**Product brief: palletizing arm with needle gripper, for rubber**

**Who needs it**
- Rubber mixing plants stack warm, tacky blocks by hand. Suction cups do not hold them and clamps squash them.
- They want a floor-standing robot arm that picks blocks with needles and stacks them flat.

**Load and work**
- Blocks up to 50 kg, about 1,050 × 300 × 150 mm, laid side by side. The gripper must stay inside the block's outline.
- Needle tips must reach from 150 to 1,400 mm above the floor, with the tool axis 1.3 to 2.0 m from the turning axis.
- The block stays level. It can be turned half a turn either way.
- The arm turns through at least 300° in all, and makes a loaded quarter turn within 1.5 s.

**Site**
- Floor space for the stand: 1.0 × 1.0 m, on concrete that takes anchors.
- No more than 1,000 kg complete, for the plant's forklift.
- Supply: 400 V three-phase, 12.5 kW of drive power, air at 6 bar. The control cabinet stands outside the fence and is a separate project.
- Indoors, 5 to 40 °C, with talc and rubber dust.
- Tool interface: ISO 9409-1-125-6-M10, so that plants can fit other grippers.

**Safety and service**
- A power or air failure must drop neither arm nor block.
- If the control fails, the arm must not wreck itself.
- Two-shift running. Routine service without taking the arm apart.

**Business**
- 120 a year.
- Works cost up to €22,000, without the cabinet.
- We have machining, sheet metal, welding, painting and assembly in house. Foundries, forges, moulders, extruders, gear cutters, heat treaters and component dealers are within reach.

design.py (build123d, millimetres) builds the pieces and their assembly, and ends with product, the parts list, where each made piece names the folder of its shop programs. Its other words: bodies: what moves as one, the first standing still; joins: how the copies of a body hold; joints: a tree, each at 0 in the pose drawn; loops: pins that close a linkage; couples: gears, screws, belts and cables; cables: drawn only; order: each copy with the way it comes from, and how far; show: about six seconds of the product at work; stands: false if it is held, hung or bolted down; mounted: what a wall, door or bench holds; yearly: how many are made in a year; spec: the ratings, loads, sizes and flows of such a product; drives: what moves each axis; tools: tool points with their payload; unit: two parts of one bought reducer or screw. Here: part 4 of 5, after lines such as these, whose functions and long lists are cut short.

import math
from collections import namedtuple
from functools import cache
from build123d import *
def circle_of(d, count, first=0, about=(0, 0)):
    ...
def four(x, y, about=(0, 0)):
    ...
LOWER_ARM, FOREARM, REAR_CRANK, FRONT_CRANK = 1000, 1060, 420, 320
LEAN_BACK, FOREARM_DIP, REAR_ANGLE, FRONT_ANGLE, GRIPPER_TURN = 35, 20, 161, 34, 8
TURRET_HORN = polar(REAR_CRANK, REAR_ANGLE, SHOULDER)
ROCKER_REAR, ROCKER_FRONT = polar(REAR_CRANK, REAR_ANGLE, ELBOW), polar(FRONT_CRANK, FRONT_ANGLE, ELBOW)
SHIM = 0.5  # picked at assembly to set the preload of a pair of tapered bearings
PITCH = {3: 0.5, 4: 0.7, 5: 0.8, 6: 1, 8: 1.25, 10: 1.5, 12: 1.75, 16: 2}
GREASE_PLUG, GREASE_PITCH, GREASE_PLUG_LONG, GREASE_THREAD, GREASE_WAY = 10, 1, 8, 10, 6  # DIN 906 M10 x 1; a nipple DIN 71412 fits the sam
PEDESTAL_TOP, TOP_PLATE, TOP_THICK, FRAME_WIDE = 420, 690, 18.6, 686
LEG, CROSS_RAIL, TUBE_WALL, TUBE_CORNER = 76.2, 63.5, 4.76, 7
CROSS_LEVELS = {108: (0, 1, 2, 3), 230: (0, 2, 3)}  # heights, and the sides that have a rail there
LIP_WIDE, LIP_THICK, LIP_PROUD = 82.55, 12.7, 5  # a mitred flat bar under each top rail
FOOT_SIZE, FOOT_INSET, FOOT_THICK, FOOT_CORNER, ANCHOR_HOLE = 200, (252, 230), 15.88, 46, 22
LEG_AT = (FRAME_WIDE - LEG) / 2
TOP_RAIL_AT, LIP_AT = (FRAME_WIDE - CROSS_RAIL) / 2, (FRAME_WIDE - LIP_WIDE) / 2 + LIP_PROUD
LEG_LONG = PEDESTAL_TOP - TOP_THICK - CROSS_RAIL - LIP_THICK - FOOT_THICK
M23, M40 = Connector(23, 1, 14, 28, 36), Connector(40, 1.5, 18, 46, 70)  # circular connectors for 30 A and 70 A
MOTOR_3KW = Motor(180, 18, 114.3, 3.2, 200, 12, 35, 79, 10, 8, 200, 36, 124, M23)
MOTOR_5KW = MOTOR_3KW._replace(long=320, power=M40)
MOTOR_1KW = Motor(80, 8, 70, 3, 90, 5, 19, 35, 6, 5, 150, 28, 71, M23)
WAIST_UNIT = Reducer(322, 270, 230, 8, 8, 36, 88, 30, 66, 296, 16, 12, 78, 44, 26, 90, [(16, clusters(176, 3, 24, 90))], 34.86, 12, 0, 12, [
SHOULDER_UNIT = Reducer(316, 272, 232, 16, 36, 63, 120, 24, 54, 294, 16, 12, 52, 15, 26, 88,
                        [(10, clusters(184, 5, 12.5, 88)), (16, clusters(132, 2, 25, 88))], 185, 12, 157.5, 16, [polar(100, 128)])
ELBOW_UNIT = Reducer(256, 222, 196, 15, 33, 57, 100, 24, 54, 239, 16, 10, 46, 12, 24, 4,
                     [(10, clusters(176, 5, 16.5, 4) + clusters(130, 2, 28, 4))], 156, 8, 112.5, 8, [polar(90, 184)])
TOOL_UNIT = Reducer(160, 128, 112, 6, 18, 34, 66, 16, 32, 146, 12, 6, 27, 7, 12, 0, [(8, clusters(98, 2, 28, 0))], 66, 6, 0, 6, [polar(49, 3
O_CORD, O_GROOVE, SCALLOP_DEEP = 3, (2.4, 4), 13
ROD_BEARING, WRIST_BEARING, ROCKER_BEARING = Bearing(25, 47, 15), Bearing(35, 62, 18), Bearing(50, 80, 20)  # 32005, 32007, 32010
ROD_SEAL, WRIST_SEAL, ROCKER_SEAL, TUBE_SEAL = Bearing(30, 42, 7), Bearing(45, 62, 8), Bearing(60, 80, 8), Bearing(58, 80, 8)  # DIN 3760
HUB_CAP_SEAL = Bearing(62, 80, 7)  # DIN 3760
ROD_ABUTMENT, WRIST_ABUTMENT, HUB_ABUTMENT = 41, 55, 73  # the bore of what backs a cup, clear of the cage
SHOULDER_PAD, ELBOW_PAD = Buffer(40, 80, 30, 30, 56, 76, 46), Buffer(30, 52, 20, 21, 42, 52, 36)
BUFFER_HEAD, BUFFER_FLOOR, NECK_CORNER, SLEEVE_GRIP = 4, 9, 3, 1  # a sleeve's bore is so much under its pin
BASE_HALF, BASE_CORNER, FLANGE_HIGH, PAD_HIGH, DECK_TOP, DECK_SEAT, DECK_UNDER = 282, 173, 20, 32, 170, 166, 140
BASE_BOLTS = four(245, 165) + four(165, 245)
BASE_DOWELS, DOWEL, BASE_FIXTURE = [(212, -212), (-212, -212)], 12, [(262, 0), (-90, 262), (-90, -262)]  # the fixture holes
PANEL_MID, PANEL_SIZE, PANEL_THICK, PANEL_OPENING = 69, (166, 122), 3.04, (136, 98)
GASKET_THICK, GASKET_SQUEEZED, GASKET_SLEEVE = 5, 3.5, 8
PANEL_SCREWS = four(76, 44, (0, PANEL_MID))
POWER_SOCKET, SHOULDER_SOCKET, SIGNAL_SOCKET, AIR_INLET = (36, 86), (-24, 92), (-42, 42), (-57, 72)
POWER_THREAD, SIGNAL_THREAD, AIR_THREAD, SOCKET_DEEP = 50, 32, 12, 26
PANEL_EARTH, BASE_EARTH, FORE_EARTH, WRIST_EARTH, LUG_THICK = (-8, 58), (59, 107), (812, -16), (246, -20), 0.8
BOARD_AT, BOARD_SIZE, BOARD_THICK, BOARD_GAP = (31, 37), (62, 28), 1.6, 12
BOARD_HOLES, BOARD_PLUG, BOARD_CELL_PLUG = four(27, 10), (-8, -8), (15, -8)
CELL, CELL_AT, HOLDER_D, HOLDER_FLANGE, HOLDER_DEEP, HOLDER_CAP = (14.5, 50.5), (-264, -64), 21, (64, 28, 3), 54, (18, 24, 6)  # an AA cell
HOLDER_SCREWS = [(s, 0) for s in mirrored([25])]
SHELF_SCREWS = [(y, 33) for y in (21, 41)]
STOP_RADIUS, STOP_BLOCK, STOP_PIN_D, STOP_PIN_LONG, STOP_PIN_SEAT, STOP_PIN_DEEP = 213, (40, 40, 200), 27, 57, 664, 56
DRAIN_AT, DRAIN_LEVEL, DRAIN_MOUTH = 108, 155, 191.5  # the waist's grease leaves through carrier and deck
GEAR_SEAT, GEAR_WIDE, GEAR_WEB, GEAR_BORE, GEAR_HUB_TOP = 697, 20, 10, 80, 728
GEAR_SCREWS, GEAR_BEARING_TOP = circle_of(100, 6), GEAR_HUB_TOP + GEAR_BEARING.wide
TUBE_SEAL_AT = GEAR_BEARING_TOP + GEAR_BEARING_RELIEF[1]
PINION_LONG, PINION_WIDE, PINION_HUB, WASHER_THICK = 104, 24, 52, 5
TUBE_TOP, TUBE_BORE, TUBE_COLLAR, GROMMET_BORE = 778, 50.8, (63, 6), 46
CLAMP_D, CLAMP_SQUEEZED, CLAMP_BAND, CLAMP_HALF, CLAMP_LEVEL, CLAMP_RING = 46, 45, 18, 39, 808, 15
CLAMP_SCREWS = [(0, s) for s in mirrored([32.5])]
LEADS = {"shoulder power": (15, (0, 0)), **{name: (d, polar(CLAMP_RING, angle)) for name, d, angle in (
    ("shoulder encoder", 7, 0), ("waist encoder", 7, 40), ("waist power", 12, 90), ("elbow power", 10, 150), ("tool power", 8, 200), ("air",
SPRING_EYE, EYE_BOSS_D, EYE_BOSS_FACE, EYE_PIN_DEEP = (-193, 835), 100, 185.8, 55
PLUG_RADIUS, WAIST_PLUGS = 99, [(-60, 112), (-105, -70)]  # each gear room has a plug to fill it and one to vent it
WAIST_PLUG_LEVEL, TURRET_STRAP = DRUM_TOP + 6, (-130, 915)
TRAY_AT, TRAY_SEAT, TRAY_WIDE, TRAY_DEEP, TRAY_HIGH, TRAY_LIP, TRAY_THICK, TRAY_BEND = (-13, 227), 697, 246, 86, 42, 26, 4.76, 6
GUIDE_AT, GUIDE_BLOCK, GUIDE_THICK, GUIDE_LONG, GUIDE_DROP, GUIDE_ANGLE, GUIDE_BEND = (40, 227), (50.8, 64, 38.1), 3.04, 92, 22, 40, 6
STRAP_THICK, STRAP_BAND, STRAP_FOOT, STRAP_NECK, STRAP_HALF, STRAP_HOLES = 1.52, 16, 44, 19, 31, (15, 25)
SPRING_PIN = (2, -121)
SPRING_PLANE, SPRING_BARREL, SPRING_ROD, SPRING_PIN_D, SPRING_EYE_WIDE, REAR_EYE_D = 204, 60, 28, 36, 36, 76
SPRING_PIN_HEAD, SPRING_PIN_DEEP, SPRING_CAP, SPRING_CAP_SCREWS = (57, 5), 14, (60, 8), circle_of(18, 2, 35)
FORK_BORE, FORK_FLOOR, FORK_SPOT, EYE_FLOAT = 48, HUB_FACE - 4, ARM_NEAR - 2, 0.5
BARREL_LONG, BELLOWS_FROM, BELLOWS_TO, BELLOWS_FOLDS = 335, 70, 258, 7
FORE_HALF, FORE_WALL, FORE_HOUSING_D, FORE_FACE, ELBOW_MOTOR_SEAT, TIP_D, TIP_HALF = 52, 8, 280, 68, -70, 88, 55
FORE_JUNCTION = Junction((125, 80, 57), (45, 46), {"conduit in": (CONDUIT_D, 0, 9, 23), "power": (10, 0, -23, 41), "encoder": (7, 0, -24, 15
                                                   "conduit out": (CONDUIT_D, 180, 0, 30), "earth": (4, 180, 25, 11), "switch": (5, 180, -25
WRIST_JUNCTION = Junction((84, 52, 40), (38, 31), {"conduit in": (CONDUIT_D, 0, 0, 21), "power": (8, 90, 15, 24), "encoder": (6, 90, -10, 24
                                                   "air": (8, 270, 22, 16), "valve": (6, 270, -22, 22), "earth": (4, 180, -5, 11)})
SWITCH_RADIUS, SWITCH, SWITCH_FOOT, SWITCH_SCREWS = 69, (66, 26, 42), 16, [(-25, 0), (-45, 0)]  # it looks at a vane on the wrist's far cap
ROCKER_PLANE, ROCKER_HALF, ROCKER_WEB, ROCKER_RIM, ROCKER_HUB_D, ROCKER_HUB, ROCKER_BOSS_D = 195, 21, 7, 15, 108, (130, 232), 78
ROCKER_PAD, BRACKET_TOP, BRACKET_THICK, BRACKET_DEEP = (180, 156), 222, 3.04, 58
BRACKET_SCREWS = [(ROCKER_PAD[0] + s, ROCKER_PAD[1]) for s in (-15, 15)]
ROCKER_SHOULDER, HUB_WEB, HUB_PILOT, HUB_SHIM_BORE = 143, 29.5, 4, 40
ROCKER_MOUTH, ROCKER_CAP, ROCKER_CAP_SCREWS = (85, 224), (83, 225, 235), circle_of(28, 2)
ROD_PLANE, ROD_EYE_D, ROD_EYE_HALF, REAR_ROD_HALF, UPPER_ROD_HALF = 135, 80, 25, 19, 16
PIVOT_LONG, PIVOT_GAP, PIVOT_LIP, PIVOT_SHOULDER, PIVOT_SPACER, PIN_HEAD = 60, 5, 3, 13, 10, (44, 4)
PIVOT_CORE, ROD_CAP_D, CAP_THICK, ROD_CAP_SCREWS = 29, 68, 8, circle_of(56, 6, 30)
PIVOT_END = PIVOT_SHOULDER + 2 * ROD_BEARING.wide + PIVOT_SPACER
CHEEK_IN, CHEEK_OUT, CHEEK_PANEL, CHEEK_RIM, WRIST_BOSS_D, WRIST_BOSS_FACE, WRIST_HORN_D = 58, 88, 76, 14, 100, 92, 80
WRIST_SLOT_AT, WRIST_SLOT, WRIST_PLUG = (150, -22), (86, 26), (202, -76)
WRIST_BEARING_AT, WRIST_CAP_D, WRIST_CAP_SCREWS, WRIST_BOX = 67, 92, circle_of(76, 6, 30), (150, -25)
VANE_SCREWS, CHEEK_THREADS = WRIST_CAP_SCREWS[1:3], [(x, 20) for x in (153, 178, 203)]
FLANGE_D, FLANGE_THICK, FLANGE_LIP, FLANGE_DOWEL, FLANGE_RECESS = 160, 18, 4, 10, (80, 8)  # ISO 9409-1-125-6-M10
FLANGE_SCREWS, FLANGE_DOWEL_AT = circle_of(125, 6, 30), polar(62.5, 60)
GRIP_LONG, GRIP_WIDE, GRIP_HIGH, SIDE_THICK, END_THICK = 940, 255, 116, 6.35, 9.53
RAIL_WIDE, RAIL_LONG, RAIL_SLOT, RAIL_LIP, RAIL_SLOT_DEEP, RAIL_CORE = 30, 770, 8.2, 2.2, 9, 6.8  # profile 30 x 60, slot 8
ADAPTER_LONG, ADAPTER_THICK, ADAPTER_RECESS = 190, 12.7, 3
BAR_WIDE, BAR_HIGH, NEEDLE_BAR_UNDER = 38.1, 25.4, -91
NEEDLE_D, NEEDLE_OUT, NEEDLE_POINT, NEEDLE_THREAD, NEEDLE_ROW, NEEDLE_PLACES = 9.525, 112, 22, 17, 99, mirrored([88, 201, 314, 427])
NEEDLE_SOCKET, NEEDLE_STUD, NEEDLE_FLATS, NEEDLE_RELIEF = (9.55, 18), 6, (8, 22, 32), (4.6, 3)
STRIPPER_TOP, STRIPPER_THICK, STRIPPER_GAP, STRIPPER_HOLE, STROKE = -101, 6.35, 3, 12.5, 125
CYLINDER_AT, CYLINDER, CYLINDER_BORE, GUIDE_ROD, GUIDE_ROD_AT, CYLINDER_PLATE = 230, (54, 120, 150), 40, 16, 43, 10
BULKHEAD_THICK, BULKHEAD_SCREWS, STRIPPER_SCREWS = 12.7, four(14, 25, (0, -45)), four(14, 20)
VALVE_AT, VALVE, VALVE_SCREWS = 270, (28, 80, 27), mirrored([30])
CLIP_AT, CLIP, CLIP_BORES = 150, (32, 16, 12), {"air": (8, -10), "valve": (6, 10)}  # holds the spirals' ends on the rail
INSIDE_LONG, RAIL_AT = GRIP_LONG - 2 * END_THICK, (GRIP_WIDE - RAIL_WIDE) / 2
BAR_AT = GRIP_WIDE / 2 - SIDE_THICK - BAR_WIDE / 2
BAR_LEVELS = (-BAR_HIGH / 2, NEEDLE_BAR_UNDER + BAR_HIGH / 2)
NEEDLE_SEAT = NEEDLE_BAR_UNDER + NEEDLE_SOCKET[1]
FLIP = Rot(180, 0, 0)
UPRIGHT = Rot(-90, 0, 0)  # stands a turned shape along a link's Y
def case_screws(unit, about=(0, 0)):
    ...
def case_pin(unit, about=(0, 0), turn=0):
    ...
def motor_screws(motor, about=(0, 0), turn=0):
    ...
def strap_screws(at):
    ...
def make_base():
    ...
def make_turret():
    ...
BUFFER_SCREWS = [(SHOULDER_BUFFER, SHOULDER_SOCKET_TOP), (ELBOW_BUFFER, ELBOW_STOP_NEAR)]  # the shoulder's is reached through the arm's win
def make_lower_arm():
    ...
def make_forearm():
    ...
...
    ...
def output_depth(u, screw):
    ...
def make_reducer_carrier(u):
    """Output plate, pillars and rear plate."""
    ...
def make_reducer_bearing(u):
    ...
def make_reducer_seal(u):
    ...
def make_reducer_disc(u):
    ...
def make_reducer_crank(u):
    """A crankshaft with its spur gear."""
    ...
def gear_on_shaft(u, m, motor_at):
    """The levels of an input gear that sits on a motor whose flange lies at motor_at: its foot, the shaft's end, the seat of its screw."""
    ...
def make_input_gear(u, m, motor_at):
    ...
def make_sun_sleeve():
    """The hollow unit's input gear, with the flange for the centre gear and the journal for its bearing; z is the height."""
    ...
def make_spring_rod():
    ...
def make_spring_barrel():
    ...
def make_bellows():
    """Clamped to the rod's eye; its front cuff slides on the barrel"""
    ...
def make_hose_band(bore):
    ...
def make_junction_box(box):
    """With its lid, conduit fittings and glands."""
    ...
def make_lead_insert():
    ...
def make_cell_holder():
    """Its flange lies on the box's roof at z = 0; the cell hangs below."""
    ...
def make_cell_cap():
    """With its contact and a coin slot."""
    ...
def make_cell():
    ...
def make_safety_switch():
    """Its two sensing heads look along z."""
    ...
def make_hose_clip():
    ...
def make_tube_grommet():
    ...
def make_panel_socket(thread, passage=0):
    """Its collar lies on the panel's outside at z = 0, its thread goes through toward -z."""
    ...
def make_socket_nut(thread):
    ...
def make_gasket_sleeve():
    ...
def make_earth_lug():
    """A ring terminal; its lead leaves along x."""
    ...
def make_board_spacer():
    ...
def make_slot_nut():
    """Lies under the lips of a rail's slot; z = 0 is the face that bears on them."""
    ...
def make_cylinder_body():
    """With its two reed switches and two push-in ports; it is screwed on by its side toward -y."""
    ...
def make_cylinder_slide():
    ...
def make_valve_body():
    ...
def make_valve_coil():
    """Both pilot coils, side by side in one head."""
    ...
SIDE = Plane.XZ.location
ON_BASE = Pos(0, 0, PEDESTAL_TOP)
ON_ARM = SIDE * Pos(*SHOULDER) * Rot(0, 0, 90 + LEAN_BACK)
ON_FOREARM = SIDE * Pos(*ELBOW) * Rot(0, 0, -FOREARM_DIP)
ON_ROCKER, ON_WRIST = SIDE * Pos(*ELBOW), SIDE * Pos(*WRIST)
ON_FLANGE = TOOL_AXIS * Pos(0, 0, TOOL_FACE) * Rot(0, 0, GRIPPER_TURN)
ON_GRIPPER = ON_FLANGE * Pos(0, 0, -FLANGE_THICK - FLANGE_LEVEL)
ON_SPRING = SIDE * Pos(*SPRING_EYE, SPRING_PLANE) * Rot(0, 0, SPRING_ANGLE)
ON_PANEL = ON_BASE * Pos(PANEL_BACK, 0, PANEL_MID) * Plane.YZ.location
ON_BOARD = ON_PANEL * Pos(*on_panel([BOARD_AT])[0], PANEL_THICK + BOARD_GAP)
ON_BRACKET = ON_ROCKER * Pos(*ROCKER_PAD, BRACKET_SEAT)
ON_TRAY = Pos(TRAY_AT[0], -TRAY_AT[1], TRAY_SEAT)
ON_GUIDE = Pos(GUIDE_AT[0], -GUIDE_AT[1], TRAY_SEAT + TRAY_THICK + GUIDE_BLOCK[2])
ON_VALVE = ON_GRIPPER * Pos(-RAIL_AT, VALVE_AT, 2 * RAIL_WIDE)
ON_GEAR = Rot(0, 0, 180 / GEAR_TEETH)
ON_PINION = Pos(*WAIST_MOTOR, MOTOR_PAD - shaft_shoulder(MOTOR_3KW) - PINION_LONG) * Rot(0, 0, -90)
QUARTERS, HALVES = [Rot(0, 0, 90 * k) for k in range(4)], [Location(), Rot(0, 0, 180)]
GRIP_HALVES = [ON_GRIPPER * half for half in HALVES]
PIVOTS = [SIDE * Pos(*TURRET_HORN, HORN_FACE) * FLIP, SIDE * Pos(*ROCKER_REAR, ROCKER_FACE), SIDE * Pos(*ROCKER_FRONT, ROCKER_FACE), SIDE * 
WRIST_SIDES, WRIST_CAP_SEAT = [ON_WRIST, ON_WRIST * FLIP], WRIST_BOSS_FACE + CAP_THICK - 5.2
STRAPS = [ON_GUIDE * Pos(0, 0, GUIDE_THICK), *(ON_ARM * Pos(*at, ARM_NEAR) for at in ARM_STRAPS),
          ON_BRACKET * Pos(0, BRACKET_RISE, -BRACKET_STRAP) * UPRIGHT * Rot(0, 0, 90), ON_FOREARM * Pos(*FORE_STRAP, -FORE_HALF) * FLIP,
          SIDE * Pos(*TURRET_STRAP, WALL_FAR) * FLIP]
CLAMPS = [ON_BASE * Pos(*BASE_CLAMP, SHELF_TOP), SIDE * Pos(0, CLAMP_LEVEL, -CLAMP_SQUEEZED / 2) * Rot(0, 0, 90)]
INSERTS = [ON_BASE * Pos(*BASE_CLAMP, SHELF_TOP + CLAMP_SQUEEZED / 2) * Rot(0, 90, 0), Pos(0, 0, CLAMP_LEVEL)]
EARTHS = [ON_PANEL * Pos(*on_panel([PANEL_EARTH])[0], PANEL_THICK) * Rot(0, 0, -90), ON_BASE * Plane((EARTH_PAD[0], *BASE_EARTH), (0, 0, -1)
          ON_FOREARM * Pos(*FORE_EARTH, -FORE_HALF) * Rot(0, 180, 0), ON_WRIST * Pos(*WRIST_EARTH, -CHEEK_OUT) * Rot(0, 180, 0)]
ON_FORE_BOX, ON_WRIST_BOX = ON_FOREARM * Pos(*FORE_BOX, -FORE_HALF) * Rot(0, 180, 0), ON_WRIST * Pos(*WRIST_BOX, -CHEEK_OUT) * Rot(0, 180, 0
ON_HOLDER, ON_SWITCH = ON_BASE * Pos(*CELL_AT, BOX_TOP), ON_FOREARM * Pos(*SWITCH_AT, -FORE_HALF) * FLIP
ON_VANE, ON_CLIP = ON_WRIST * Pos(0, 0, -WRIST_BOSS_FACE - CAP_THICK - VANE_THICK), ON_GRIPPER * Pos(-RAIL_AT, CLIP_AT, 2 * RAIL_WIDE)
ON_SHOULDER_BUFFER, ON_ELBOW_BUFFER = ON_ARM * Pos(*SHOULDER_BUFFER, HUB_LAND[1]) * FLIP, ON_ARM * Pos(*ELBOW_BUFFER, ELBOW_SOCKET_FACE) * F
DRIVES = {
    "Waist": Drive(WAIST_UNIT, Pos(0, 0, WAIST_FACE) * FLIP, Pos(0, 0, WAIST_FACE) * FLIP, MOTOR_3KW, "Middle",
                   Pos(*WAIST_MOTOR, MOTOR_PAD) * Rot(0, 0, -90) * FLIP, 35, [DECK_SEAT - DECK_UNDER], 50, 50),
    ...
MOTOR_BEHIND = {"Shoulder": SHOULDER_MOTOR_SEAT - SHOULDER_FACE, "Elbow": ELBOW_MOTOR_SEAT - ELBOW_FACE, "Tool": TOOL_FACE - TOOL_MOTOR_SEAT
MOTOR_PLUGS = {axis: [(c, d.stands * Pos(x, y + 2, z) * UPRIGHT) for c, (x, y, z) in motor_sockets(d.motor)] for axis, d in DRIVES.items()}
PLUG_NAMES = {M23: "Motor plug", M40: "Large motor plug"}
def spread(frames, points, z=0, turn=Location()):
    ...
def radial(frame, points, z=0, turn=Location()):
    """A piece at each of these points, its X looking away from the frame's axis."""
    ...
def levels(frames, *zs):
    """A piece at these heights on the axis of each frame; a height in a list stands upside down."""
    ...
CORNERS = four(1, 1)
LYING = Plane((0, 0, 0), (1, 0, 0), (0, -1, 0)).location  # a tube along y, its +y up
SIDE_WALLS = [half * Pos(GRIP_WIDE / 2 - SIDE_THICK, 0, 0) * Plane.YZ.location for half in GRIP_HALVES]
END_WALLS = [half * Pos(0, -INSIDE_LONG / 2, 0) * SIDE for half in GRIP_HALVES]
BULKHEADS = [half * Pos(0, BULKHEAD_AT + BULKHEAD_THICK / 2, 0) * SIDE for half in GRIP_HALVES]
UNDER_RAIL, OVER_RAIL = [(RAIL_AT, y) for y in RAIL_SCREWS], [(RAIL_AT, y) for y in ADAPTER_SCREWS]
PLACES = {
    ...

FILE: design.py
    "Leg": [Pos(sx * LEG_AT, sy * LEG_AT, FOOT_THICK + LEG_LONG / 2) * Rot(0, 0, 90 + 90 * sy) for sx, sy in CORNERS],
    "Cross rail": [QUARTERS[side] * Pos(LEG_AT, 0, z) * LYING for z, sides in CROSS_LEVELS.items() for side in sides],
    "Top rail": [turn * Pos(TOP_RAIL_AT, 0, PEDESTAL_TOP - TOP_THICK - CROSS_RAIL / 2) * LYING for turn in QUARTERS],
    "Frame lip": [turn * Pos(LIP_AT, 0, FOOT_THICK + LEG_LONG + LIP_THICK / 2) * LYING for turn in QUARTERS],
    "Base dowel": spread(ON_BASE, BASE_DOWELS, -12),
    "Base bolt": spread(ON_BASE, BASE_BOLTS, PAD_HIGH),
    "Panel screw": spread(ON_PANEL, on_panel(PANEL_SCREWS), 0, FLIP),
    "Shelf screw": spread(ON_PANEL, on_panel(SHELF_SCREWS), 0, FLIP),
    "Tube grommet": levels([Location()], TUBE_TOP, [PEDESTAL_TOP + DECK_UNDER - TUBE_COLLAR[1]]),
    "Gasket sleeve": spread(ON_PANEL, on_panel(PANEL_SCREWS), PANEL_THICK),
    "Earth lug": EARTHS,
    "Earth screw": [*levels(EARTHS[:1], [-PANEL_THICK]), *levels(EARTHS[1:], LUG_THICK)],
    "Lock nut": [*levels(EARTHS[:1], LUG_THICK), *spread(STRAPS[3], strap_screws((0, 0)), -BRACKET_THICK, FLIP)],
    "Board spacer": spread(ON_BOARD, BOARD_HOLES, -BOARD_GAP),
    "Spacer screw": spread(ON_PANEL, on_panel(BOARD_POSTS), 0, FLIP),
    "Board screw": spread(ON_BOARD, BOARD_HOLES, BOARD_THICK),
    "Holder screw": spread(ON_HOLDER, HOLDER_SCREWS, HOLDER_FLANGE[2]),
    "Lead insert": INSERTS,
    "Lead strap": CLAMPS,
    "Clamp screw": spread(CLAMPS, CLAMP_SCREWS, STRAP_THICK),
    "Gear screw": spread(ON_GEAR, GEAR_SCREWS, GEAR_SEAT + GEAR_WEB),
    "Tray screw": spread(ON_TRAY, TRAY_HOLES[:2], TRAY_THICK),
    "Guide screw": spread(ON_GUIDE, GUIDE_HOLES, -9),
    **{name: [at for plugs in MOTOR_PLUGS.values() for c, at in plugs if c is size] for size, name in PLUG_NAMES.items()},
    "Motor screw": [at for d in list(DRIVES.values())[:3] for at in spread(d.stands, motor_screws(d.motor), -d.motor.flange, FLIP)],
    "Tool motor screw": spread(DRIVES["Tool"].stands, motor_screws(MOTOR_1KW), -MOTOR_1KW.flange, FLIP),
    "Motor ring": levels([d.stands for d in list(DRIVES.values())[:3]], O_CORD / 2 - O_GROOVE[0]),
    "Grease plug": [*(Pos(x, -z, WAIST_PLUG_LEVEL - 1.5) for x, z in WAIST_PLUGS), *spread([DRIVES[j].stands for j in ("Shoulder", "Elbow")], circle_of(2 * PLUG_RADIUS, 2), 0, FLIP),
                    *levels([ON_WRIST * Pos(*WRIST_PLUG)], CHEEK_OUT + 2, [-CHEEK_OUT - 2]), ON_BASE * Pos(0, DRAIN_MOUTH - 1, DRAIN_LEVEL) * UPRIGHT],
    "Buffer screw": [ON_ARM * Pos(*at, top) for at, top in BUFFER_SCREWS],
    "Rod pin": PIVOTS,
    "Rod seal": levels(PIVOTS, PIVOT_LIP),
    "Rod bearing cup": levels(PIVOTS, PIVOT_SHOULDER, [PIVOT_END]),
    "Rod bearing cone": levels(PIVOTS, PIVOT_SHOULDER, [PIVOT_END]),
    "Rod spacer": levels(PIVOTS, PIVOT_SHOULDER + ROD_BEARING.wide),
    "Rod washer": levels(PIVOTS, PIVOT_END),
    "Rod screw": levels(PIVOTS, PIVOT_END + WASHER_THICK),
    "Rod shim": levels(PIVOTS, PIVOT_END),
    "Rod cap": levels(PIVOTS, PIVOT_LONG),
    "Rod cap screw": spread(PIVOTS, ROD_CAP_SCREWS, PIVOT_LONG + CAP_THICK - 4.2),
    "Hub bearing cup": levels([ON_ROCKER], [HUB_CUPS[0]], HUB_CUPS[1]),
    "Hub bearing cone": levels([ON_ROCKER], [HUB_CUPS[0]], HUB_CUPS[1]),
    "Hub cap screw": spread(ON_ROCKER, ROCKER_CAP_SCREWS, ROCKER_CAP[2] - 9),
    "Bracket screw": spread(ON_ROCKER, BRACKET_SCREWS, BRACKET_SEAT + BRACKET_THICK),
    "Wrist spacer": levels(WRIST_SIDES, TIP_HALF),
    "Wrist seal": levels(WRIST_SIDES, CHEEK_IN + 0.5),
    "Wrist bearing cup": levels(WRIST_SIDES, [WRIST_END]),
    "Wrist bearing cone": levels(WRIST_SIDES, [WRIST_END]),
    "Wrist shim": levels(WRIST_SIDES, WRIST_END),
    "Wrist cap": levels(WRIST_SIDES, WRIST_BOSS_FACE),
    "Wrist cap screw": [*spread(ON_WRIST, WRIST_CAP_SCREWS, WRIST_CAP_SEAT), *spread(ON_WRIST, [p for p in WRIST_CAP_SCREWS if p not in VANE_SCREWS], -WRIST_CAP_SEAT, FLIP)],
    "Vane screw": spread(ON_VANE, VANE_SCREWS, 0, FLIP),
    "Switch screw": spread(ON_SWITCH, SWITCH_SCREWS, SWITCH_FOOT),
    "Eye cap screw": spread(SIDE * Pos(*SPRING_EYE), SPRING_CAP_SCREWS, EYE_FRONT + 3),
    "Conduit strap": STRAPS,
    "Strap screw": spread(STRAPS, strap_screws((0, 0)), STRAP_THICK),
    "Box screw": [*spread(ON_FORE_BOX, four(*FORE_JUNCTION.ears), 3), *spread(ON_WRIST_BOX, four(*WRIST_JUNCTION.ears), 3)],
    "Flange dowel": radial(ON_FLANGE, [FLANGE_DOWEL_AT], -FLANGE_THICK, FLIP),
    "Flange screw": spread(ON_GRIPPER, FLANGE_SCREWS, 2 * RAIL_WIDE, FLIP),
    "Rail": [half * Pos(RAIL_AT, 0, RAIL_WIDE) * LYING for half in GRIP_HALVES],
    "Slot nut": [*(at for half in GRIP_HALVES for at in spread(half, UNDER_RAIL, RAIL_LIP, FLIP) + spread(half, OVER_RAIL, 2 * RAIL_WIDE - RAIL_LIP)),
                 *spread(ON_VALVE, [(0, y) for y in VALVE_SCREWS], -RAIL_LIP), ON_CLIP * Pos(0, 0, -RAIL_LIP)],
    "Rail screw": spread(GRIP_HALVES, UNDER_RAIL, -RAIL_SCREW_GRIP, FLIP),
    "Adapter screw": spread(ON_GRIPPER, ADAPTER_RAIL_HOLES, 2 * RAIL_WIDE + ADAPTER_THICK),
    "Valve screw": spread(ON_VALVE, [(0, y) for y in VALVE_SCREWS], VALVE[2]),
    "Top bar": [half * Pos(BAR_AT, 0, BAR_LEVELS[0]) for half in GRIP_HALVES],
    "Needle bar": [half * Pos(BAR_AT, 0, BAR_LEVELS[1]) for half in GRIP_HALVES],
    "Side wall": SIDE_WALLS,
    "End wall": END_WALLS,
    "Bulkhead": BULKHEADS,
    "Wall screw": spread(SIDE_WALLS, BAR_SIDE_HOLES[:-4], SIDE_THICK),
    "Bulkhead screw": spread(SIDE_WALLS, BAR_SIDE_HOLES[-4:], SIDE_THICK),
    "End screw": spread(END_WALLS, END_SCREWS, END_THICK),
    "Cylinder body": [half * Pos(0, CYLINDER_AT) for half in GRIP_HALVES],
    "Cylinder slide": [half * Pos(0, CYLINDER_AT) for half in GRIP_HALVES],
    "Cylinder screw": spread(BULKHEADS, BULKHEAD_SCREWS, BULKHEAD_THICK),
    "Stripper screw": spread(ON_GRIPPER, CYLINDER_FEET, STRIPPER_TOP - STRIPPER_THICK, FLIP),
    "Needle": spread(ON_GRIPPER, NEEDLES, NEEDLE_SEAT),
    "Needle nut": spread(ON_GRIPPER, NEEDLES, NEEDLE_BAR_UNDER + BAR_HIGH)}
for axis, drive in DRIVES.items():
    unit, (_, _, _, bearing_levels, disc_levels, _) = drive.unit, reducer_stack(drive.unit)
    PLACES[f"{axis} main bearing"] = levels([drive.case], *bearing_levels)
    PLACES[f"{axis} disc"] = levels([drive.carrier], *disc_levels)
    PLACES[f"{axis} crank"] = spread(drive.carrier, cranks(unit))
    PLACES[f"{axis} case ring"] = levels([drive.case], -unit.back - 7 - O_GROOVE[1] / 2)
    PLACES[f"{axis} case screw"] = spread(drive.case, case_screws(unit), -unit.front - SCALLOP_DEEP * (unit is WAIST_UNIT))
    PLACES[f"{axis} case dowel"] = radial(drive.case, [case_pin(unit)], -unit.back)
    PLACES[f"{axis} output dowel"] = radial(drive.carrier, unit.dowels, 0, FLIP)
    for kind, (_, points), z in zip(("output screw", "inner screw"), unit.output, drive.output_seats):
        PLACES[f"{axis} {kind}"] = spread(drive.carrier, points, z)
    if axis in MOTOR_BEHIND:
        PLACES[f"{axis} input gear"] = levels([drive.stands], -MOTOR_BEHIND[axis])
        PLACES[f"{axis} gear screw"] = levels(PLACES[f"{axis} input gear"], gear_on_shaft(unit, drive.motor, MOTOR_BEHIND[axis])[2])
    for kind in ("frame", "stator", "rotor", "brake", "encoder"):
        PLACES.setdefault(f"{drive.size} motor {kind}", []).append(drive.stands)
    PLACES.setdefault(f"{drive.size} motor bearing", []).extend(levels([drive.stands], -drive.motor.flange, motor_stack(drive.motor)[4] + 1))


def everywhere(name, piece):
    return [at * piece for at in PLACES[name]]


if __name__ == "__main__":
    assembly = Compound(children=[
        *everywhere("Foot", make_foot()),  # Foot
        *everywhere("Gusset", make_gusset()),  # Gusset
        *everywhere("Leg", make_leg()),  # Leg
        *everywhere("Cross rail", make_cross_rail()),  # Cross rail
        *everywhere("Top rail", make_top_rail()),  # Top rail
        *everywhere("Frame lip", make_frame_lip()),  # Frame lip
        Pos(0, 0, PEDESTAL_TOP - TOP_THICK) * make_pedestal_top(),  # Pedestal top-1
        *everywhere("Base dowel", make_dowel(DOWEL, 28)),  # Base dowel
        ON_BASE * make_base(),  # Base-1
        *everywhere("Base bolt", make_cap_screw(16, 50)),  # Base bolt
        ON_BASE * Pos(0, 0, DECK_UNDER) * make_cable_tube(),  # Cable tube-1
        *everywhere("Tube grommet", make_tube_grommet()),  # Tube grommet
        ON_PANEL * make_connector_panel(),  # Connector panel-1
        ON_PANEL * Pos(0, 0, PANEL_THICK) * make_panel_gasket(),  # Panel gasket-1
        *everywhere("Gasket sleeve", make_gasket_sleeve()),  # Gasket sleeve
        *everywhere("Earth lug", make_earth_lug()),  # Earth lug
        *everywhere("Earth screw", make_cap_screw(5, 12)),  # Earth screw
        *everywhere("Lock nut", make_lock_nut(5)),  # Lock nut
        *everywhere("Panel screw", make_cap_screw(5, 14)),  # Panel screw
        ON_PANEL * Pos(*on_panel([POWER_SOCKET])[0]) * FLIP * make_panel_socket(POWER_THREAD),  # Power socket-1
        ON_PANEL * Pos(*on_panel([POWER_SOCKET])[0], PANEL_THICK) * make_socket_nut(POWER_THREAD),  # Power socket nut-1
        ON_PANEL * Pos(*on_panel([SHOULDER_SOCKET])[0]) * FLIP * make_panel_socket(M40.thread),  # Shoulder socket-1
        ON_PANEL * Pos(*on_panel([SHOULDER_SOCKET])[0], PANEL_THICK) * make_socket_nut(M40.thread),  # Shoulder socket nut-1
        ON_PANEL * Pos(*on_panel([SIGNAL_SOCKET])[0]) * FLIP * make_panel_socket(SIGNAL_THREAD),  # Signal socket-1
        ON_PANEL * Pos(*on_panel([SIGNAL_SOCKET])[0], PANEL_THICK) * make_socket_nut(SIGNAL_THREAD),  # Signal socket nut-1
        ON_PANEL * Pos(*on_panel([AIR_INLET])[0]) * FLIP * make_panel_socket(AIR_THREAD, 6),  # Air inlet-1
        ON_PANEL * Pos(*on_panel([AIR_INLET])[0], PANEL_THICK) * make_socket_nut(AIR_THREAD),  # Air inlet nut-1
        ON_BOARD * make_battery_board(),  # Battery board-1
        *everywhere("Board spacer", make_board_spacer()),  # Board spacer
        *everywhere("Spacer screw", make_cap_screw(3, 8)),  # Spacer screw
        *everywhere("Board screw", make_cap_screw(3, 6)),  # Board screw
        ON_HOLDER * make_cell_holder(),  # Cell holder-1
        *everywhere("Holder screw", make_cap_screw(4, 12)),  # Holder screw
        ON_HOLDER * Pos(0, 0, -CELL[1]) * make_cell(),  # Cell-1
        ON_HOLDER * make_cell_cap(),  # Cell cap-1
        ON_BASE * Pos(PANEL_INSIDE, 0) * make_clamp_bracket(),  # Clamp bracket-1
        *everywhere("Shelf screw", make_cap_screw(5, 8)),  # Shelf screw
        *everywhere("Lead insert", make_lead_insert()),  # Lead insert
        *everywhere("Lead strap", make_lead_strap()),  # Lead strap
        *everywhere("Clamp screw", make_cap_screw(5, 12)),  # Clamp screw
        SIDE * make_turret(),  # Turret-1
        Pos(0, 0, TUBE_SEAL_AT + TUBE_SEAL.wide) * FLIP * make_lip_seal(TUBE_SEAL),  # Tube seal-1

        Pos(0, 0, GEAR_HUB_TOP) * make_gear_bearing_outer(),  # Gear bearing outer-1
        Pos(0, 0, GEAR_HUB_TOP) * make_gear_bearing_inner(),  # Gear bearing inner-1
        ON_GEAR * make_sun_sleeve(),  # Waist input gear-1
        ON_GEAR * Pos(0, 0, GEAR_SEAT) * make_centre_gear(),  # Centre gear-1
        *everywhere("Gear screw", make_cap_screw(6, 18)),  # Gear screw
        ON_PINION * make_pinion(),  # Pinion-1
        ON_PINION * FLIP * make_pinion_washer(),  # Pinion washer-1
        ON_PINION * Pos(0, 0, -WASHER_THICK) * FLIP * make_sunk_screw(8, DRIVES["Waist"].centre_screw),  # Waist gear screw-1
        Pos(STOP_RADIUS, 0, STOP_PIN_SEAT - STOP_PIN_LONG) * make_stop_pin(),  # Stop pin-1
        ON_TRAY * make_tray(),  # Tray-1
        *everywhere("Tray screw", make_cap_screw(8, 20)),  # Tray screw
        ON_GUIDE * Pos(0, 0, -GUIDE_BLOCK[2]) * make_guide_block(),  # Guide block-1
        *everywhere("Guide screw", make_cap_screw(8, 50)),  # Guide screw
        ON_GUIDE * make_conduit_guide(),  # Conduit guide-1
        DRIVES["Waist"].case * make_reducer_case(WAIST_UNIT),  # Waist reducer case-1
        DRIVES["Waist"].case * make_reducer_seal(WAIST_UNIT),  # Waist reducer seal-1
        DRIVES["Waist"].carrier * make_reducer_carrier(WAIST_UNIT),  # Waist carrier-1
        *everywhere("Waist main bearing", make_reducer_bearing(WAIST_UNIT)),  # Waist main bearing
        *everywhere("Waist disc", make_reducer_disc(WAIST_UNIT)),  # Waist disc
        *everywhere("Waist crank", make_reducer_crank(WAIST_UNIT)),  # Waist crank
        *everywhere("Waist case ring", make_o_ring(WAIST_UNIT.spigot - 5)),  # Waist case ring
        *everywhere("Waist case screw", make_cap_screw(WAIST_UNIT.screw, DRIVES["Waist"].case_screw)),  # Waist case screw
        *everywhere("Waist case dowel", make_diamond_pin(WAIST_UNIT.pin)),  # Waist case dowel
        *everywhere("Waist output dowel", make_diamond_pin(WAIST_UNIT.dowel)),  # Waist output dowel
        *everywhere("Waist output screw", make_cap_screw(WAIST_UNIT.output[0][0], DRIVES["Waist"].output_screw)),  # Waist output screw
        DRIVES["Shoulder"].case * make_reducer_case(SHOULDER_UNIT),  # Shoulder reducer case-1
        DRIVES["Shoulder"].case * make_reducer_seal(SHOULDER_UNIT),  # Shoulder reducer seal-1
        DRIVES["Shoulder"].carrier * make_reducer_carrier(SHOULDER_UNIT),  # Shoulder carrier-1
        *everywhere("Shoulder main bearing", make_reducer_bearing(SHOULDER_UNIT)),  # Shoulder main bearing
        *everywhere("Shoulder disc", make_reducer_disc(SHOULDER_UNIT)),  # Shoulder disc
        *everywhere("Shoulder crank", make_reducer_crank(SHOULDER_UNIT)),  # Shoulder crank
        *everywhere("Shoulder case ring", make_o_ring(SHOULDER_UNIT.spigot - 5)),  # Shoulder case ring
        *everywhere("Shoulder case screw", make_cap_screw(SHOULDER_UNIT.screw, DRIVES["Shoulder"].case_screw)),  # Shoulder case screw
        *everywhere("Shoulder case dowel", make_diamond_pin(SHOULDER_UNIT.pin)),  # Shoulder case dowel
        *everywhere("Shoulder output dowel", make_diamond_pin(SHOULDER_UNIT.dowel)),  # Shoulder output dowel
        *everywhere("Shoulder output screw", make_cap_screw(SHOULDER_UNIT.output[0][0], DRIVES["Shoulder"].output_screw)),  # Shoulder output screw
        *everywhere("Shoulder inner screw", make_cap_screw(SHOULDER_UNIT.output[1][0], DRIVES["Shoulder"].output_screw)),  # Shoulder inner screw
        *everywhere("Shoulder input gear", make_input_gear(SHOULDER_UNIT, MOTOR_5KW, MOTOR_BEHIND["Shoulder"])),  # Shoulder input gear
        *everywhere("Shoulder gear screw", make_cap_screw(MOTOR_5KW.centre_screw, DRIVES["Shoulder"].centre_screw)),  # Shoulder gear screw
        DRIVES["Elbow"].case * make_reducer_case(ELBOW_UNIT),  # Elbow reducer case-1
        DRIVES["Elbow"].case * make_reducer_seal(ELBOW_UNIT),  # Elbow reducer seal-1
        DRIVES["Elbow"].carrier * make_reducer_carrier(ELBOW_UNIT),  # Elbow carrier-1
        *everywhere("Elbow main bearing", make_reducer_bearing(ELBOW_UNIT)),  # Elbow main bearing
        *everywhere("Elbow disc", make_reducer_disc(ELBOW_UNIT)),  # Elbow disc
        *everywhere("Elbow crank", make_reducer_crank(ELBOW_UNIT)),  # Elbow crank
        *everywhere("Elbow case ring", make_o_ring(ELBOW_UNIT.spigot - 5)),  # Elbow case ring
        *everywhere("Elbow case screw", make_cap_screw(ELBOW_UNIT.screw, DRIVES["Elbow"].case_screw)),  # Elbow case screw
        *everywhere("Elbow case dowel", make_diamond_pin(ELBOW_UNIT.pin)),  # Elbow case dowel
        *everywhere("Elbow output dowel", make_diamond_pin(ELBOW_UNIT.dowel)),  # Elbow output dowel
        *everywhere("Elbow output screw", make_cap_screw(ELBOW_UNIT.output[0][0], DRIVES["Elbow"].output_screw)),  # Elbow output screw
        *everywhere("Elbow input gear", make_input_gear(ELBOW_UNIT, MOTOR_3KW, MOTOR_BEHIND["Elbow"])),  # Elbow input gear
        *everywhere("Elbow gear screw", make_cap_screw(MOTOR_3KW.centre_screw, DRIVES["Elbow"].centre_screw)),  # Elbow gear screw
        DRIVES["Tool"].case * make_reducer_case(TOOL_UNIT),  # Tool reducer case-1
        DRIVES["Tool"].case * make_reducer_seal(TOOL_UNIT),  # Tool reducer seal-1
        DRIVES["Tool"].carrier * make_reducer_carrier(TOOL_UNIT),  # Tool carrier-1
        *everywhere("Tool main bearing", make_reducer_bearing(TOOL_UNIT)),  # Tool main bearing
        *everywhere("Tool disc", make_reducer_disc(TOOL_UNIT)),  # Tool disc
        *everywhere("Tool crank", make_reducer_crank(TOOL_UNIT)),  # Tool crank
        *everywhere("Tool case ring", make_o_ring(TOOL_UNIT.spigot - 5)),  # Tool case ring
        *everywhere("Tool case screw", make_cap_screw(TOOL_UNIT.screw, DRIVES["Tool"].case_screw)),  # Tool case screw
        *everywhere("Tool case dowel", make_diamond_pin(TOOL_UNIT.pin)),  # Tool case dowel
        *everywhere("Tool output dowel", make_diamond_pin(TOOL_UNIT.dowel)),  # Tool output dowel
        *everywhere("Tool output screw", make_cap_screw(TOOL_UNIT.output[0][0], DRIVES["Tool"].output_screw)),  # Tool output screw
        *everywhere("Tool input gear", make_input_gear(TOOL_UNIT, MOTOR_1KW, MOTOR_BEHIND["Tool"])),  # Tool input gear
        *everywhere("Tool gear screw", make_cap_screw(MOTOR_1KW.centre_screw, DRIVES["Tool"].centre_screw)),  # Tool gear screw
        *everywhere("Large motor frame", make_motor_frame(MOTOR_5KW)),  # Large motor frame
        *everywhere("Large motor stator", make_motor_stator(MOTOR_5KW)),  # Large motor stator
        *everywhere("Large motor rotor", make_motor_rotor(MOTOR_5KW)),  # Large motor rotor
        *everywhere("Large motor bearing", make_motor_bearing(MOTOR_5KW)),  # Large motor bearing
        *everywhere("Large motor brake", make_motor_brake(MOTOR_5KW)),  # Large motor brake
        *everywhere("Large motor encoder", make_motor_encoder(MOTOR_5KW)),  # Large motor encoder
        *everywhere("Middle motor frame", make_motor_frame(MOTOR_3KW)),  # Middle motor frame
        *everywhere("Middle motor stator", make_motor_stator(MOTOR_3KW)),  # Middle motor stator
        *everywhere("Middle motor rotor", make_motor_rotor(MOTOR_3KW)),  # Middle motor rotor
        *everywhere("Middle motor bearing", make_motor_bearing(MOTOR_3KW)),  # Middle motor bearing
        *everywhere("Middle motor brake", make_motor_brake(MOTOR_3KW)),  # Middle motor brake
        *everywhere("Middle motor encoder", make_motor_encoder(MOTOR_3KW)),  # Middle motor encoder
        *everywhere("Small motor frame", make_motor_frame(MOTOR_1KW)),  # Small motor frame
        *everywhere("Small motor stator", make_motor_stator(MOTOR_1KW)),  # Small motor stator
        *everywhere("Small motor rotor", make_motor_rotor(MOTOR_1KW)),  # Small motor rotor
        *everywhere("Small motor bearing", make_motor_bearing(MOTOR_1KW)),  # Small motor bearing
        *everywhere("Small motor brake", make_motor_brake(MOTOR_1KW)),  # Small motor brake
        *everywhere("Small motor encoder", make_motor_encoder(MOTOR_1KW)),  # Small motor encoder
        *everywhere("Motor screw", make_cap_screw(12, 35)),  # Motor screw
        *everywhere("Tool motor screw", make_cap_screw(5, 16)),  # Tool motor screw
        *everywhere("Motor ring", make_o_ring(MOTOR_3KW.o_ring)),  # Motor ring
        DRIVES["Tool"].stands * Pos(0, 0, O_CORD / 2 - O_GROOVE[0]) * make_o_ring(MOTOR_1KW.o_ring),  # Tool motor ring-1
        *everywhere("Motor plug", make_motor_plug(M23)),  # Motor plug
        *everywhere("Large motor plug", make_motor_plug(M40)),  # Large motor plug
        *everywhere("Grease plug", make_set_screw(GREASE_PLUG, GREASE_PLUG_LONG)),  # Grease plug
        ON_ARM * make_lower_arm(),  # Lower arm-1
        ON_SHOULDER_BUFFER * make_buffer(SHOULDER_PAD),  # Shoulder buffer-1
        ON_SHOULDER_BUFFER * make_shoulder_buffer_pin(),  # Shoulder buffer pin-1
        ON_ELBOW_BUFFER * make_buffer(ELBOW_PAD),  # Buffer-1
        ON_ELBOW_BUFFER * make_buffer_pin(),  # Buffer pin-1
        *everywhere("Buffer screw", make_sunk_screw(8, 20)),  # Buffer screw
        ON_SPRING * make_spring_rod(),  # Balancer rod-1
        ON_SPRING * make_spring_barrel(),  # Balancer barrel-1
        ON_SPRING * make_bellows(),  # Bellows-1
        ON_SPRING * Pos(BELLOWS_FROM + 6, 0) * Rot(0, 90, 0) * make_hose_band(53),  # Rear band-1
        ON_SPRING * Pos(BELLOWS_TO - 13, 0) * Rot(0, 90, 0) * make_hose_band(SPRING_BARREL + 4),  # Front band-1
        SIDE * Pos(*SPRING_EYE) * make_rear_pin(),  # Rear pin-1
        SIDE * Pos(*SPRING_EYE, EYE_FRONT) * make_eye_cap(),  # Eye cap-1
        *everywhere("Eye cap screw", make_cap_screw(6, 16)),  # Eye cap screw
        ON_ARM * Pos(*SPRING_PIN) * make_front_pin(),  # Front pin-1
        ON_ARM * Pos(*SPRING_PIN, FRONT_PIN_SEAT) * make_cap_screw(10, 100),  # Front pin screw-1
        ON_ARM * Pos(*SPRING_PIN, FORK_FLOOR) * make_inner_eye_spacer(),  # Inner eye spacer-1
        ON_FOREARM * make_forearm(),  # Forearm-1
        ON_ROCKER * make_stub_shaft(),  # Stub shaft-1
        ON_ROCKER * make_rocker(),  # Rocker-1
        ON_ROCKER * Pos(0, 0, ROCKER_HUB[0] + 1) * make_lip_seal(ROCKER_SEAL),  # Hub seal-1
        *everywhere("Hub bearing cup", make_cup(ROCKER_BEARING)),  # Hub bearing cup
        *everywhere("Hub bearing cone", make_cone(ROCKER_BEARING)),  # Hub bearing cone
        ON_ROCKER * Pos(0, 0, STUB_END) * make_shim(HUB_SHIM_BORE, ROCKER_BEARING.bore),  # Hub shim-1
        ON_ROCKER * Pos(0, 0, ROCKER_MOUTH[1]) * FLIP * make_lip_seal(HUB_CAP_SEAL),  # Hub cap seal-1
        ON_ROCKER * make_hub_cap(),  # Hub cap-1
        *everywhere("Hub cap screw", make_cap_screw(8, 25)),  # Hub cap screw
        SIDE * Pos(*TURRET_HORN, ROD_PLANE) * Rot(0, 0, 90 + LEAN_BACK) * make_rear_rod(),  # Rear rod-1
        SIDE * Pos(*ROCKER_FRONT, ROD_PLANE) * Rot(0, 0, -FOREARM_DIP) * make_upper_rod(),  # Upper rod-1
        *everywhere("Rod pin", make_rod_pin()),  # Rod pin
        *everywhere("Rod seal", make_lip_seal(ROD_SEAL)),  # Rod seal
        *everywhere("Rod bearing cup", make_cup(ROD_BEARING)),  # Rod bearing cup
        *everywhere("Rod bearing cone", make_cone(ROD_BEARING)),  # Rod bearing cone
        *everywhere("Rod spacer", make_rod_spacer()),  # Rod spacer
        *everywhere("Rod washer", make_rod_washer()),  # Rod washer
        *everywhere("Rod screw", make_sunk_screw(8, 20)),  # Rod screw
        *everywhere("Rod shim", make_shim(ROD_ABUTMENT, ROD_BEARING.d)),  # Rod shim
        *everywhere("Rod cap", make_rod_cap()),  # Rod cap
        *everywhere("Rod cap screw", make_cap_screw(4, 12)),  # Rod cap screw
        ON_WRIST * make_wrist(),  # Wrist-1
        ON_WRIST * make_wrist_shaft(),  # Wrist shaft-1
        ON_FOREARM * Pos(FOREARM + WRIST_BEARING.bore / 2 + 20, 0) * Rot(0, 90, 0) * make_set_screw(10, 20),  # Shaft screw-1
        *everywhere("Wrist spacer", make_wrist_spacer()),  # Wrist spacer
        *everywhere("Wrist seal", make_lip_seal(WRIST_SEAL)),  # Wrist seal
        *everywhere("Wrist bearing cup", make_cup(WRIST_BEARING)),  # Wrist bearing cup
        *everywhere("Wrist bearing cone", make_cone(WRIST_BEARING)),  # Wrist bearing cone
        *everywhere("Wrist shim", make_shim(WRIST_ABUTMENT, WRIST_BEARING.d)),  # Wrist shim
        *everywhere("Wrist cap", make_wrist_cap()),  # Wrist cap
        *everywhere("Wrist cap screw", make_cap_screw(5, 16)),  # Wrist cap screw
        ON_VANE * make_switch_vane(),  # Switch vane-1
        *everywhere("Vane screw", make_cap_screw(5, 25)),  # Vane screw
        ON_SWITCH * make_safety_switch(),  # Safety switch-1
        *everywhere("Switch screw", make_cap_screw(5, 25)),  # Switch screw
        ON_BRACKET * make_conduit_bracket(),  # Conduit bracket-1
        *everywhere("Bracket screw", make_cap_screw(6, 12)),  # Bracket screw
        *everywhere("Conduit strap", make_conduit_strap()),  # Conduit strap
        *everywhere("Strap screw", make_cap_screw(5, 12)),  # Strap screw
        ON_FORE_BOX * make_junction_box(FORE_JUNCTION),  # Large junction box-1
        ON_WRIST_BOX * make_junction_box(WRIST_JUNCTION),  # Junction box-1
        *everywhere("Box screw", make_cap_screw(5, 12)),  # Box screw
        ON_FLANGE * make_tool_flange(),  # Tool flange-1
        *everywhere("Flange dowel", make_diamond_pin(FLANGE_DOWEL)),  # Flange dowel
        ON_GRIPPER * Pos(0, 0, 2 * RAIL_WIDE) * make_adapter_plate(),  # Adapter plate-1
        *everywhere("Flange screw", make_cap_screw(10, 25)),  # Flange screw
        *everywhere("Rail", make_rail()),  # Rail
        *everywhere("Slot nut", make_slot_nut()),  # Slot nut
        *everywhere("Rail screw", make_cap_screw(6, 30)),  # Rail screw
        *everywhere("Adapter screw", make_cap_screw(6, 20)),  # Adapter screw
        *everywhere("Top bar", make_top_bar()),  # Top bar
        *everywhere("Needle bar", make_needle_bar()),  # Needle bar
        *everywhere("Side wall", make_side_wall()),  # Side wall
        *everywhere("End wall", make_end_wall()),  # End wall
        *everywhere("Bulkhead", make_bulkhead()),  # Bulkhead
        *everywhere("Wall screw", make_sunk_screw(6, 20)),  # Wall screw
        *everywhere("Bulkhead screw", make_sunk_screw(6, 60)),  # Bulkhead screw
        *everywhere("End screw", make_sunk_screw(6, 25)),  # End screw
        *everywhere("Needle", make_needle()),  # Needle
        *everywhere("Needle nut", make_lock_nut(NEEDLE_STUD)),  # Needle nut
        *everywhere("Cylinder body", make_cylinder_body()),  # Cylinder body
        *everywhere("Cylinder slide", make_cylinder_slide()),  # Cylinder slide
        *everywhere("Cylinder screw", make_cap_screw(6, 25)),  # Cylinder screw
        ON_GRIPPER * Pos(0, 0, STRIPPER_TOP - STRIPPER_THICK) * make_stripper_plate(),  # Stripper plate-1
        *everywhere("Stripper screw", make_sunk_screw(6, 16)),  # Stripper screw
        ON_VALVE * make_valve_body(),  # Valve body-1
        ON_VALVE * make_valve_coil(),  # Valve coil-1
        *everywhere("Valve screw", make_cap_screw(6, 35)),  # Valve screw
        ON_CLIP * make_hose_clip(),  # Hose clip-1
        ON_CLIP * Pos(0, 0, CLIP[2]) * make_cap_screw(6, 20),  # Clip screw-1
    ])


# ================================================================ The product

YELLOW, BLUE, BLACK, ORANGE = "#f5b800 paint", "#0a5cb0 paint", "black paint", "#e8560e plastic"
NEAR, FAR, UP, DOWN, REAR = [0, -1, 0], [0, 1, 0], [0, 0, 1], [0, 0, -1], [-1, 0, 0]


def every(*names):
    return [f"{name}-{k + 1}" for name in names for k in range(len(PLACES.get(name, [name])))]


def share(k, of, *names):
    """The k-th of so many equal shares of each name's copies."""
    return [copy for name in names for copies in [every(name)] for copy in copies[k * len(copies) // of:(k + 1) * len(copies) // of]]


def point(frame, *place):
    return [round(v, 3) for v in (frame * Pos(*place)).position]


def heading(frame, *way):
    return [round(v, 5) for v in ((frame * Pos(*way)).position - frame.position).normalized()]


def made(material, finish, **more):
    return {"material": material, "finish": finish, **more}


def bought(name, finish=None, material=None, grams=None, **more):
    return {key: value for key, value in dict(bought=name, finish=finish, material=material, grams=grams, **more).items() if value}


def screw(d, long, standard="ISO4762", finish="blackened steel"):
    return bought(f"{standard} M{d}x{long}", finish)


def diamond_pin(d):
    return bought(f"diamond locating pin {d} x {2 * d}, hardened", "steel", "steel")


def thread(d, start, end, male=False, pitch=None):
    return {"male": male, "d": d, "pitch": pitch or PITCH[d], "from": list(start), "to": list(end)}


def motor_pieces(size, m, name, grams):
    sockets = [thread(c.thread, (x, y + c.high, z), (x, y + 2, z), True, c.pitch) for c, (x, y, z) in motor_sockets(m)]
    centre = [thread(m.centre_screw, (0, 0, m.shaft_long), (0, 0, m.shaft_long - 3 * m.centre_screw))]
    parts = (("frame", BLACK, "aluminium", sockets), ("stator", "copper", "steel", None), ("rotor", "steel", "steel", centre),
             ("bearing", "steel", "steel", None), ("brake", "zinc steel", "steel", None), ("encoder", "black plastic", "ABS", None))
    return {f"{size} motor {kind}": bought(name, finish, material, g, threads=threads) for (kind, finish, material, threads), g in zip(parts, grams)}


def reducer_pieces(axis, name, grams):
    drive = DRIVES[axis]
    unit = drive.unit
    holes = [thread(d, (*p, 0), (*p, -output_depth(unit, d))) for d, points in unit.output for p in points]
    flange = [thread(6, (*p, GEAR_SEAT), (*p, GEAR_SEAT - 8)) for p in GEAR_SCREWS] if unit is WAIST_UNIT else None
    parts = (("reducer case", YELLOW if axis in ("Waist", "Tool") else "blackened steel", None), ("carrier", "steel", holes), ("main bearing", "steel", None),
             ("disc", "steel", None), ("crank", "steel", None), ("input gear", "steel", flange))
    return {**{f"{axis} {kind}": bought(name, finish, "steel", g, threads=threads) for (kind, finish, threads), g in zip(parts, grams)},
            f"{axis} reducer seal": bought(name, "black rubber", "rubber NBR"),
            f"{axis} case ring": bought(f"ORING {unit.spigot - 5}x{O_CORD}", material="rubber NBR"),
            f"{axis} case screw": screw(unit.screw, drive.case_screw, finish=YELLOW if unit is WAIST_UNIT else "blackened steel"),
            **{f"{axis} {kind} dowel": diamond_pin(d) for kind, d in (("case", unit.pin), ("output", unit.dowel))},
            f"{axis} gear screw": screw(drive.motor.centre_screw, drive.centre_screw, "ISO10642" if unit is WAIST_UNIT else "ISO4762"),
            **{f"{axis} {kind}": screw(d, drive.output_screw, finish="zinc steel") for kind, (d, _) in zip(("output screw", "inner screw"), unit.output)}}


def bearing_pieces(name, number, grams):
    return {f"{name} bearing {kind}": bought(f"tapered roller bearing {number}", "steel", "bearing steel 100Cr6", round(grams * part)) for kind, part in (("cup", 0.35), ("cone", 0.65))}


def seal_piece(seal):
    return bought(f"shaft seal DIN 3760 {seal.bore}x{seal.d}x{seal.wide}", "black rubber", "rubber NBR")


def socket_pieces(piece, name, d, grams):
    return {piece: bought(f"{name}, M{d} panel thread", "nickel", "brass", grams, threads=[thread(d, (0, 0, 0), (0, 0, -12), True, 1.5)]),
            f"{piece} nut": bought(f"lock nut M{d}x1.5", "nickel", "brass", threads=[thread(d, (0, 0, 0), (0, 0, 4), pitch=1.5)])}


STEEL, ALLOY, PLATE, IRON, ALUMINIUM = "steel C45", "alloy steel 42CrMo4", "mild steel S235", "ductile iron", "aluminium 6061-T6"
MADE = {
    **{name: made(PLATE, BLUE) for name in ("Foot", "Gusset", "Leg", "Cross rail", "Top rail", "Frame lip", "Pedestal top")},
    "Base": made(IRON, YELLOW),
    **{name: made(IRON, YELLOW) for name in ("Turret", "Lower arm", "Forearm", "Rocker", "Rear rod", "Upper rod")},
    "Wrist": made("aluminium A356", YELLOW),
    **{name: made(STEEL, YELLOW) for name in ("Rod cap", "Hub cap", "Wrist cap", "Tool flange")},
    **{name: made(STEEL, "blackened steel") for name in ("Rod spacer", "Rod washer", "Wrist spacer", "Pinion washer", "Inner eye spacer", "Eye cap")},
    **{name: made(ALLOY, "blackened steel") for name in ("Front pin", "Rear pin", "Stub shaft", "Wrist shaft")},
    **{name: made(ALLOY, "steel") for name in ("Centre gear", "Pinion")},
    **{name: made(ALLOY, YELLOW) for name in ("Rod pin", "Stop pin", "Buffer pin", "Shoulder buffer pin")},
    "Cable tube": made("structural steel S355", "blackened steel"),
    **{name: made(PLATE, YELLOW) for name in ("Tray", "Connector panel", "Clamp bracket", "Switch vane")},
    **{name: made("stainless steel 304", "stainless steel") for name in ("Conduit strap", "Conduit guide", "Conduit bracket", "Lead strap")},
    **{name: made(ALUMINIUM, "aluminium") for name in ("Guide block", "Adapter plate", "Top bar", "Needle bar", "Side wall", "End wall", "Bulkhead", "Stripper plate")},
    "Rail": made("aluminium 6063-T6", "aluminium"),
    "Needle": made("stainless steel 420", "stainless steel", threads=[thread(NEEDLE_STUD, (0, 0, NEEDLE_THREAD), (0, 0, NEEDLE_RELIEF[1]), True)]),
    "Panel gasket": made("foam", "black rubber"),
    "Battery board": made("FR4", "green plastic")}
GAS_SPRING = "gas spring 9 kN, stroke 140, with bushed eyes, filling valve and bellows"  # pinned empty, then charged
GUIDED_CYLINDER = f"guided air cylinder {CYLINDER_BORE} x {STROKE} with two reed switches"
SOLENOID_VALVE = "5/3 solenoid valve with exhausted centre, two coils 24 V 3 W, twin outlets and silencers"
CELL_HOLDER = "panel holder for one AA cell, with screw cap and plugged lead, IP67"
# Cap screws in reducers, motors and base are of class 12.9, and every screw takes thread locker. Output faces and bearing caps take liquid gasket.
# The waist's bearings carry 5.5 kN m standing at full reach, and up to 12.3 when the shoulder's motor gives its peak torque, of which its own rotor takes
# a third. An emergency stop brakes the shoulder with that peak at most: its spring brake has 45 N m, 8.3 kN m at the joint. A hit on its stop gives 18,
# or 24.6 with the brake in.
BOUGHT = {
    **reducer_pieces("Waist", "hollow cycloidal reducer 1960 N m, 34.86 to 1, on tapered rollers for a tilting moment of 12.5 kN m (25 in an emergency stop)", (10500, 15500, 870, 3000, 560, 1450)),
    **reducer_pieces("Shoulder", "cycloidal reducer 4500 N m, 185 to 1", (11500, 14500, 850, 9000, 900, 900)),
    **reducer_pieces("Elbow", "cycloidal reducer 2000 N m, 156 to 1", (6400, 7900, 540, 4000, 600, 800)),
    **reducer_pieces("Tool", "cycloidal reducer 410 N m, 66 to 1", (2100, 1850, 120, 800, 130, 155)),
    **motor_pieces("Large", MOTOR_5KW, "servo motor 400 V 5.5 kW 35 N m, 24 V brake, absolute encoder, thermal protector", (5000, 17000, 8500, 170, 1450, 190)),
    **motor_pieces("Middle", MOTOR_3KW, "servo motor 400 V 3 kW 19 N m, 24 V brake, absolute encoder, thermal protector", (3900, 8800, 5000, 170, 1450, 190)),
    **motor_pieces("Small", MOTOR_1KW, "servo motor 400 V 1 kW 3.2 N m, 24 V brake, absolute encoder, thermal protector", (620, 1400, 1150, 20, 100, 25)),
    **bearing_pieces("Rod", 32005, 110), **bearing_pieces("Wrist", 32007, 220), **bearing_pieces("Hub", 32010, 370),
    **{f"Gear bearing {ring}": bought("ball bearing 6014 C3", "steel", "bearing steel 100Cr6", grams) for ring, grams in (("inner", 220), ("outer", 380))},
    "Rod seal": seal_piece(ROD_SEAL), "Wrist seal": seal_piece(WRIST_SEAL), "Hub seal": seal_piece(ROCKER_SEAL), "Tube seal": seal_piece(TUBE_SEAL),
    "Hub cap seal": seal_piece(HUB_CAP_SEAL),
    "Motor ring": bought(f"ORING {MOTOR_3KW.o_ring}x{O_CORD}", material="rubber NBR"), "Tool motor ring": bought(f"ORING {MOTOR_1KW.o_ring}x{O_CORD}", material="rubber NBR"),
    "Balancer rod": bought(GAS_SPRING, "blackened steel", "steel", 3200), "Balancer barrel": bought(GAS_SPRING, BLACK, "steel", 3600),
    "Bellows": bought(GAS_SPRING, "black rubber", "rubber CR"),
    **{f"{end} band": bought(GAS_SPRING, "stainless steel", "stainless steel 304") for end in ("Rear", "Front")},
    **{name: bought(f"polyurethane bush {pad.spigot - SLEEVE_GRIP} x {pad.d} x {pad.long}, 95 Shore A", "black plastic", "TPU") for name, pad in (("Buffer", ELBOW_PAD), ("Shoulder buffer", SHOULDER_PAD))},
    **{f"{name} shim": bought(f"bearing shim ring {bore}x{d}x{SHIM}", "steel", "steel") for name, bore, d in (
        ("Rod", ROD_ABUTMENT, ROD_BEARING.d), ("Wrist", WRIST_ABUTMENT, WRIST_BEARING.d), ("Hub", HUB_SHIM_BORE, ROCKER_BEARING.bore))},
    "Gasket sleeve": bought(f"spacer sleeve 5.3 x {GASKET_SLEEVE} x {GASKET_SQUEEZED}", "zinc steel", "steel"),
    "Earth lug": bought("crimped ring terminal M5 for 4 mm2, toothed", "tin", "copper"), "Lock nut": bought("ISO7040 M5", "zinc steel"),
    "Needle nut": bought(f"ISO7040 M{NEEDLE_STUD}", "stainless steel"),
    **socket_pieces("Power socket", "keyed circular socket, 26 poles 30 A 630 V", POWER_THREAD, 320),
    **socket_pieces("Shoulder socket", "keyed circular socket, 4 poles 70 A 630 V and 4 poles 7 A", M40.thread, 240),
    **socket_pieces("Signal socket", "keyed circular socket, 37 poles 5 A", SIGNAL_THREAD, 130),
    **socket_pieces("Air inlet", "push-in bulkhead union for 8 tube", AIR_THREAD, 20),
    **{PLUG_NAMES[c]: bought(f"keyed circular cable plug M{c.thread}, {amps} A 630 V", BLACK, "zinc", grams, threads=[thread(c.thread, (0, 0, 0), (0, 0, c.high - 2), pitch=c.pitch)])
       for c, amps, grams in ((M23, 30, 60), (M40, 70, 330))},
    "Tube grommet": bought("rubber cable grommet for a bore of 50.8", "black rubber", "rubber EPDM"),
    "Lead insert": bought(f"split rubber cable insert {CLAMP_D} x {CLAMP_BAND} with {len(LEADS)} bores", "black rubber", "rubber EPDM"),
    "Hose clip": bought("twin clip for hoses of 8 and 6", "black plastic", "PA6", 6),
    **{name: bought("junction box {} x {} x {} with glands, conduit fittings and keyed plugs".format(*box.size), BLACK, "aluminium", grams)
       for name, box, grams in (("Junction box", WRIST_JUNCTION, 300), ("Large junction box", FORE_JUNCTION, 620))},
    "Safety switch": bought("inductive safety switch 24 V, twin heads with two channels each, range 10", "black plastic", "PA6", 130),
    "Cell holder": bought(CELL_HOLDER, "grey plastic", "PA6", 20, threads=[thread(HOLDER_CAP[0], (0, 0, HOLDER_FLANGE[2]), (0, 0, -5), pitch=1)]),
    "Cell cap": bought(CELL_HOLDER, "black plastic", "PA6", 4, threads=[thread(HOLDER_CAP[0], (0, 0, HOLDER_FLANGE[2]), (0, 0, -4), True, 1)]),
    "Cell": bought("primary cell ER14505, size AA, 3.6 V 2.6 Ah", "nickel", "steel", 18),
    "Board spacer": bought(f"hexagon spacer M3 x {BOARD_GAP}", "brass", "brass", threads=[thread(3, (0, 0, 0), (0, 0, BOARD_GAP))]),
    "Slot nut": bought("slot nut 8, M6", "zinc steel", "steel", threads=[thread(6, (0, 0, 1.5), (0, 0, -6))]),
    "Cylinder body": bought(GUIDED_CYLINDER, "aluminium", "aluminium", 2050, threads=[thread(6, (x, -CYLINDER[1] / 2, z), (x, 14 - CYLINDER[1] / 2, z)) for x, z in BULKHEAD_SCREWS]),
    "Cylinder slide": bought(GUIDED_CYLINDER, "chrome", "steel", 1450, threads=[thread(6, (*p, STRIPPER_TOP), (*p, STRIPPER_TOP + CYLINDER_PLATE)) for p in STRIPPER_SCREWS]),
    "Valve body": bought(SOLENOID_VALVE, "aluminium", "aluminium", 150), "Valve coil": bought(SOLENOID_VALVE, "black plastic", "PA6", 70),
    "Base dowel": bought(f"ISO2338 {DOWEL}x28"), "Flange dowel": diamond_pin(FLANGE_DOWEL),
    "Grease plug": bought(f"taper plug DIN 906 M{GREASE_PLUG}x{GREASE_PITCH}", "zinc steel", "steel", threads=[thread(GREASE_PLUG, (0, 0, 0), (0, 0, -GREASE_PLUG_LONG), True, GREASE_PITCH)]),
    "Shaft screw": screw(10, 20, "ISO4026"), "Rod screw": screw(8, 20, "ISO10642"), "Buffer screw": screw(8, 20, "ISO10642", YELLOW),
    **{f"{name} screw": screw(6, long, "ISO10642", "stainless steel") for name, long in (("Wall", 20), ("Bulkhead", 60), ("End", 25), ("Stripper", 16))},
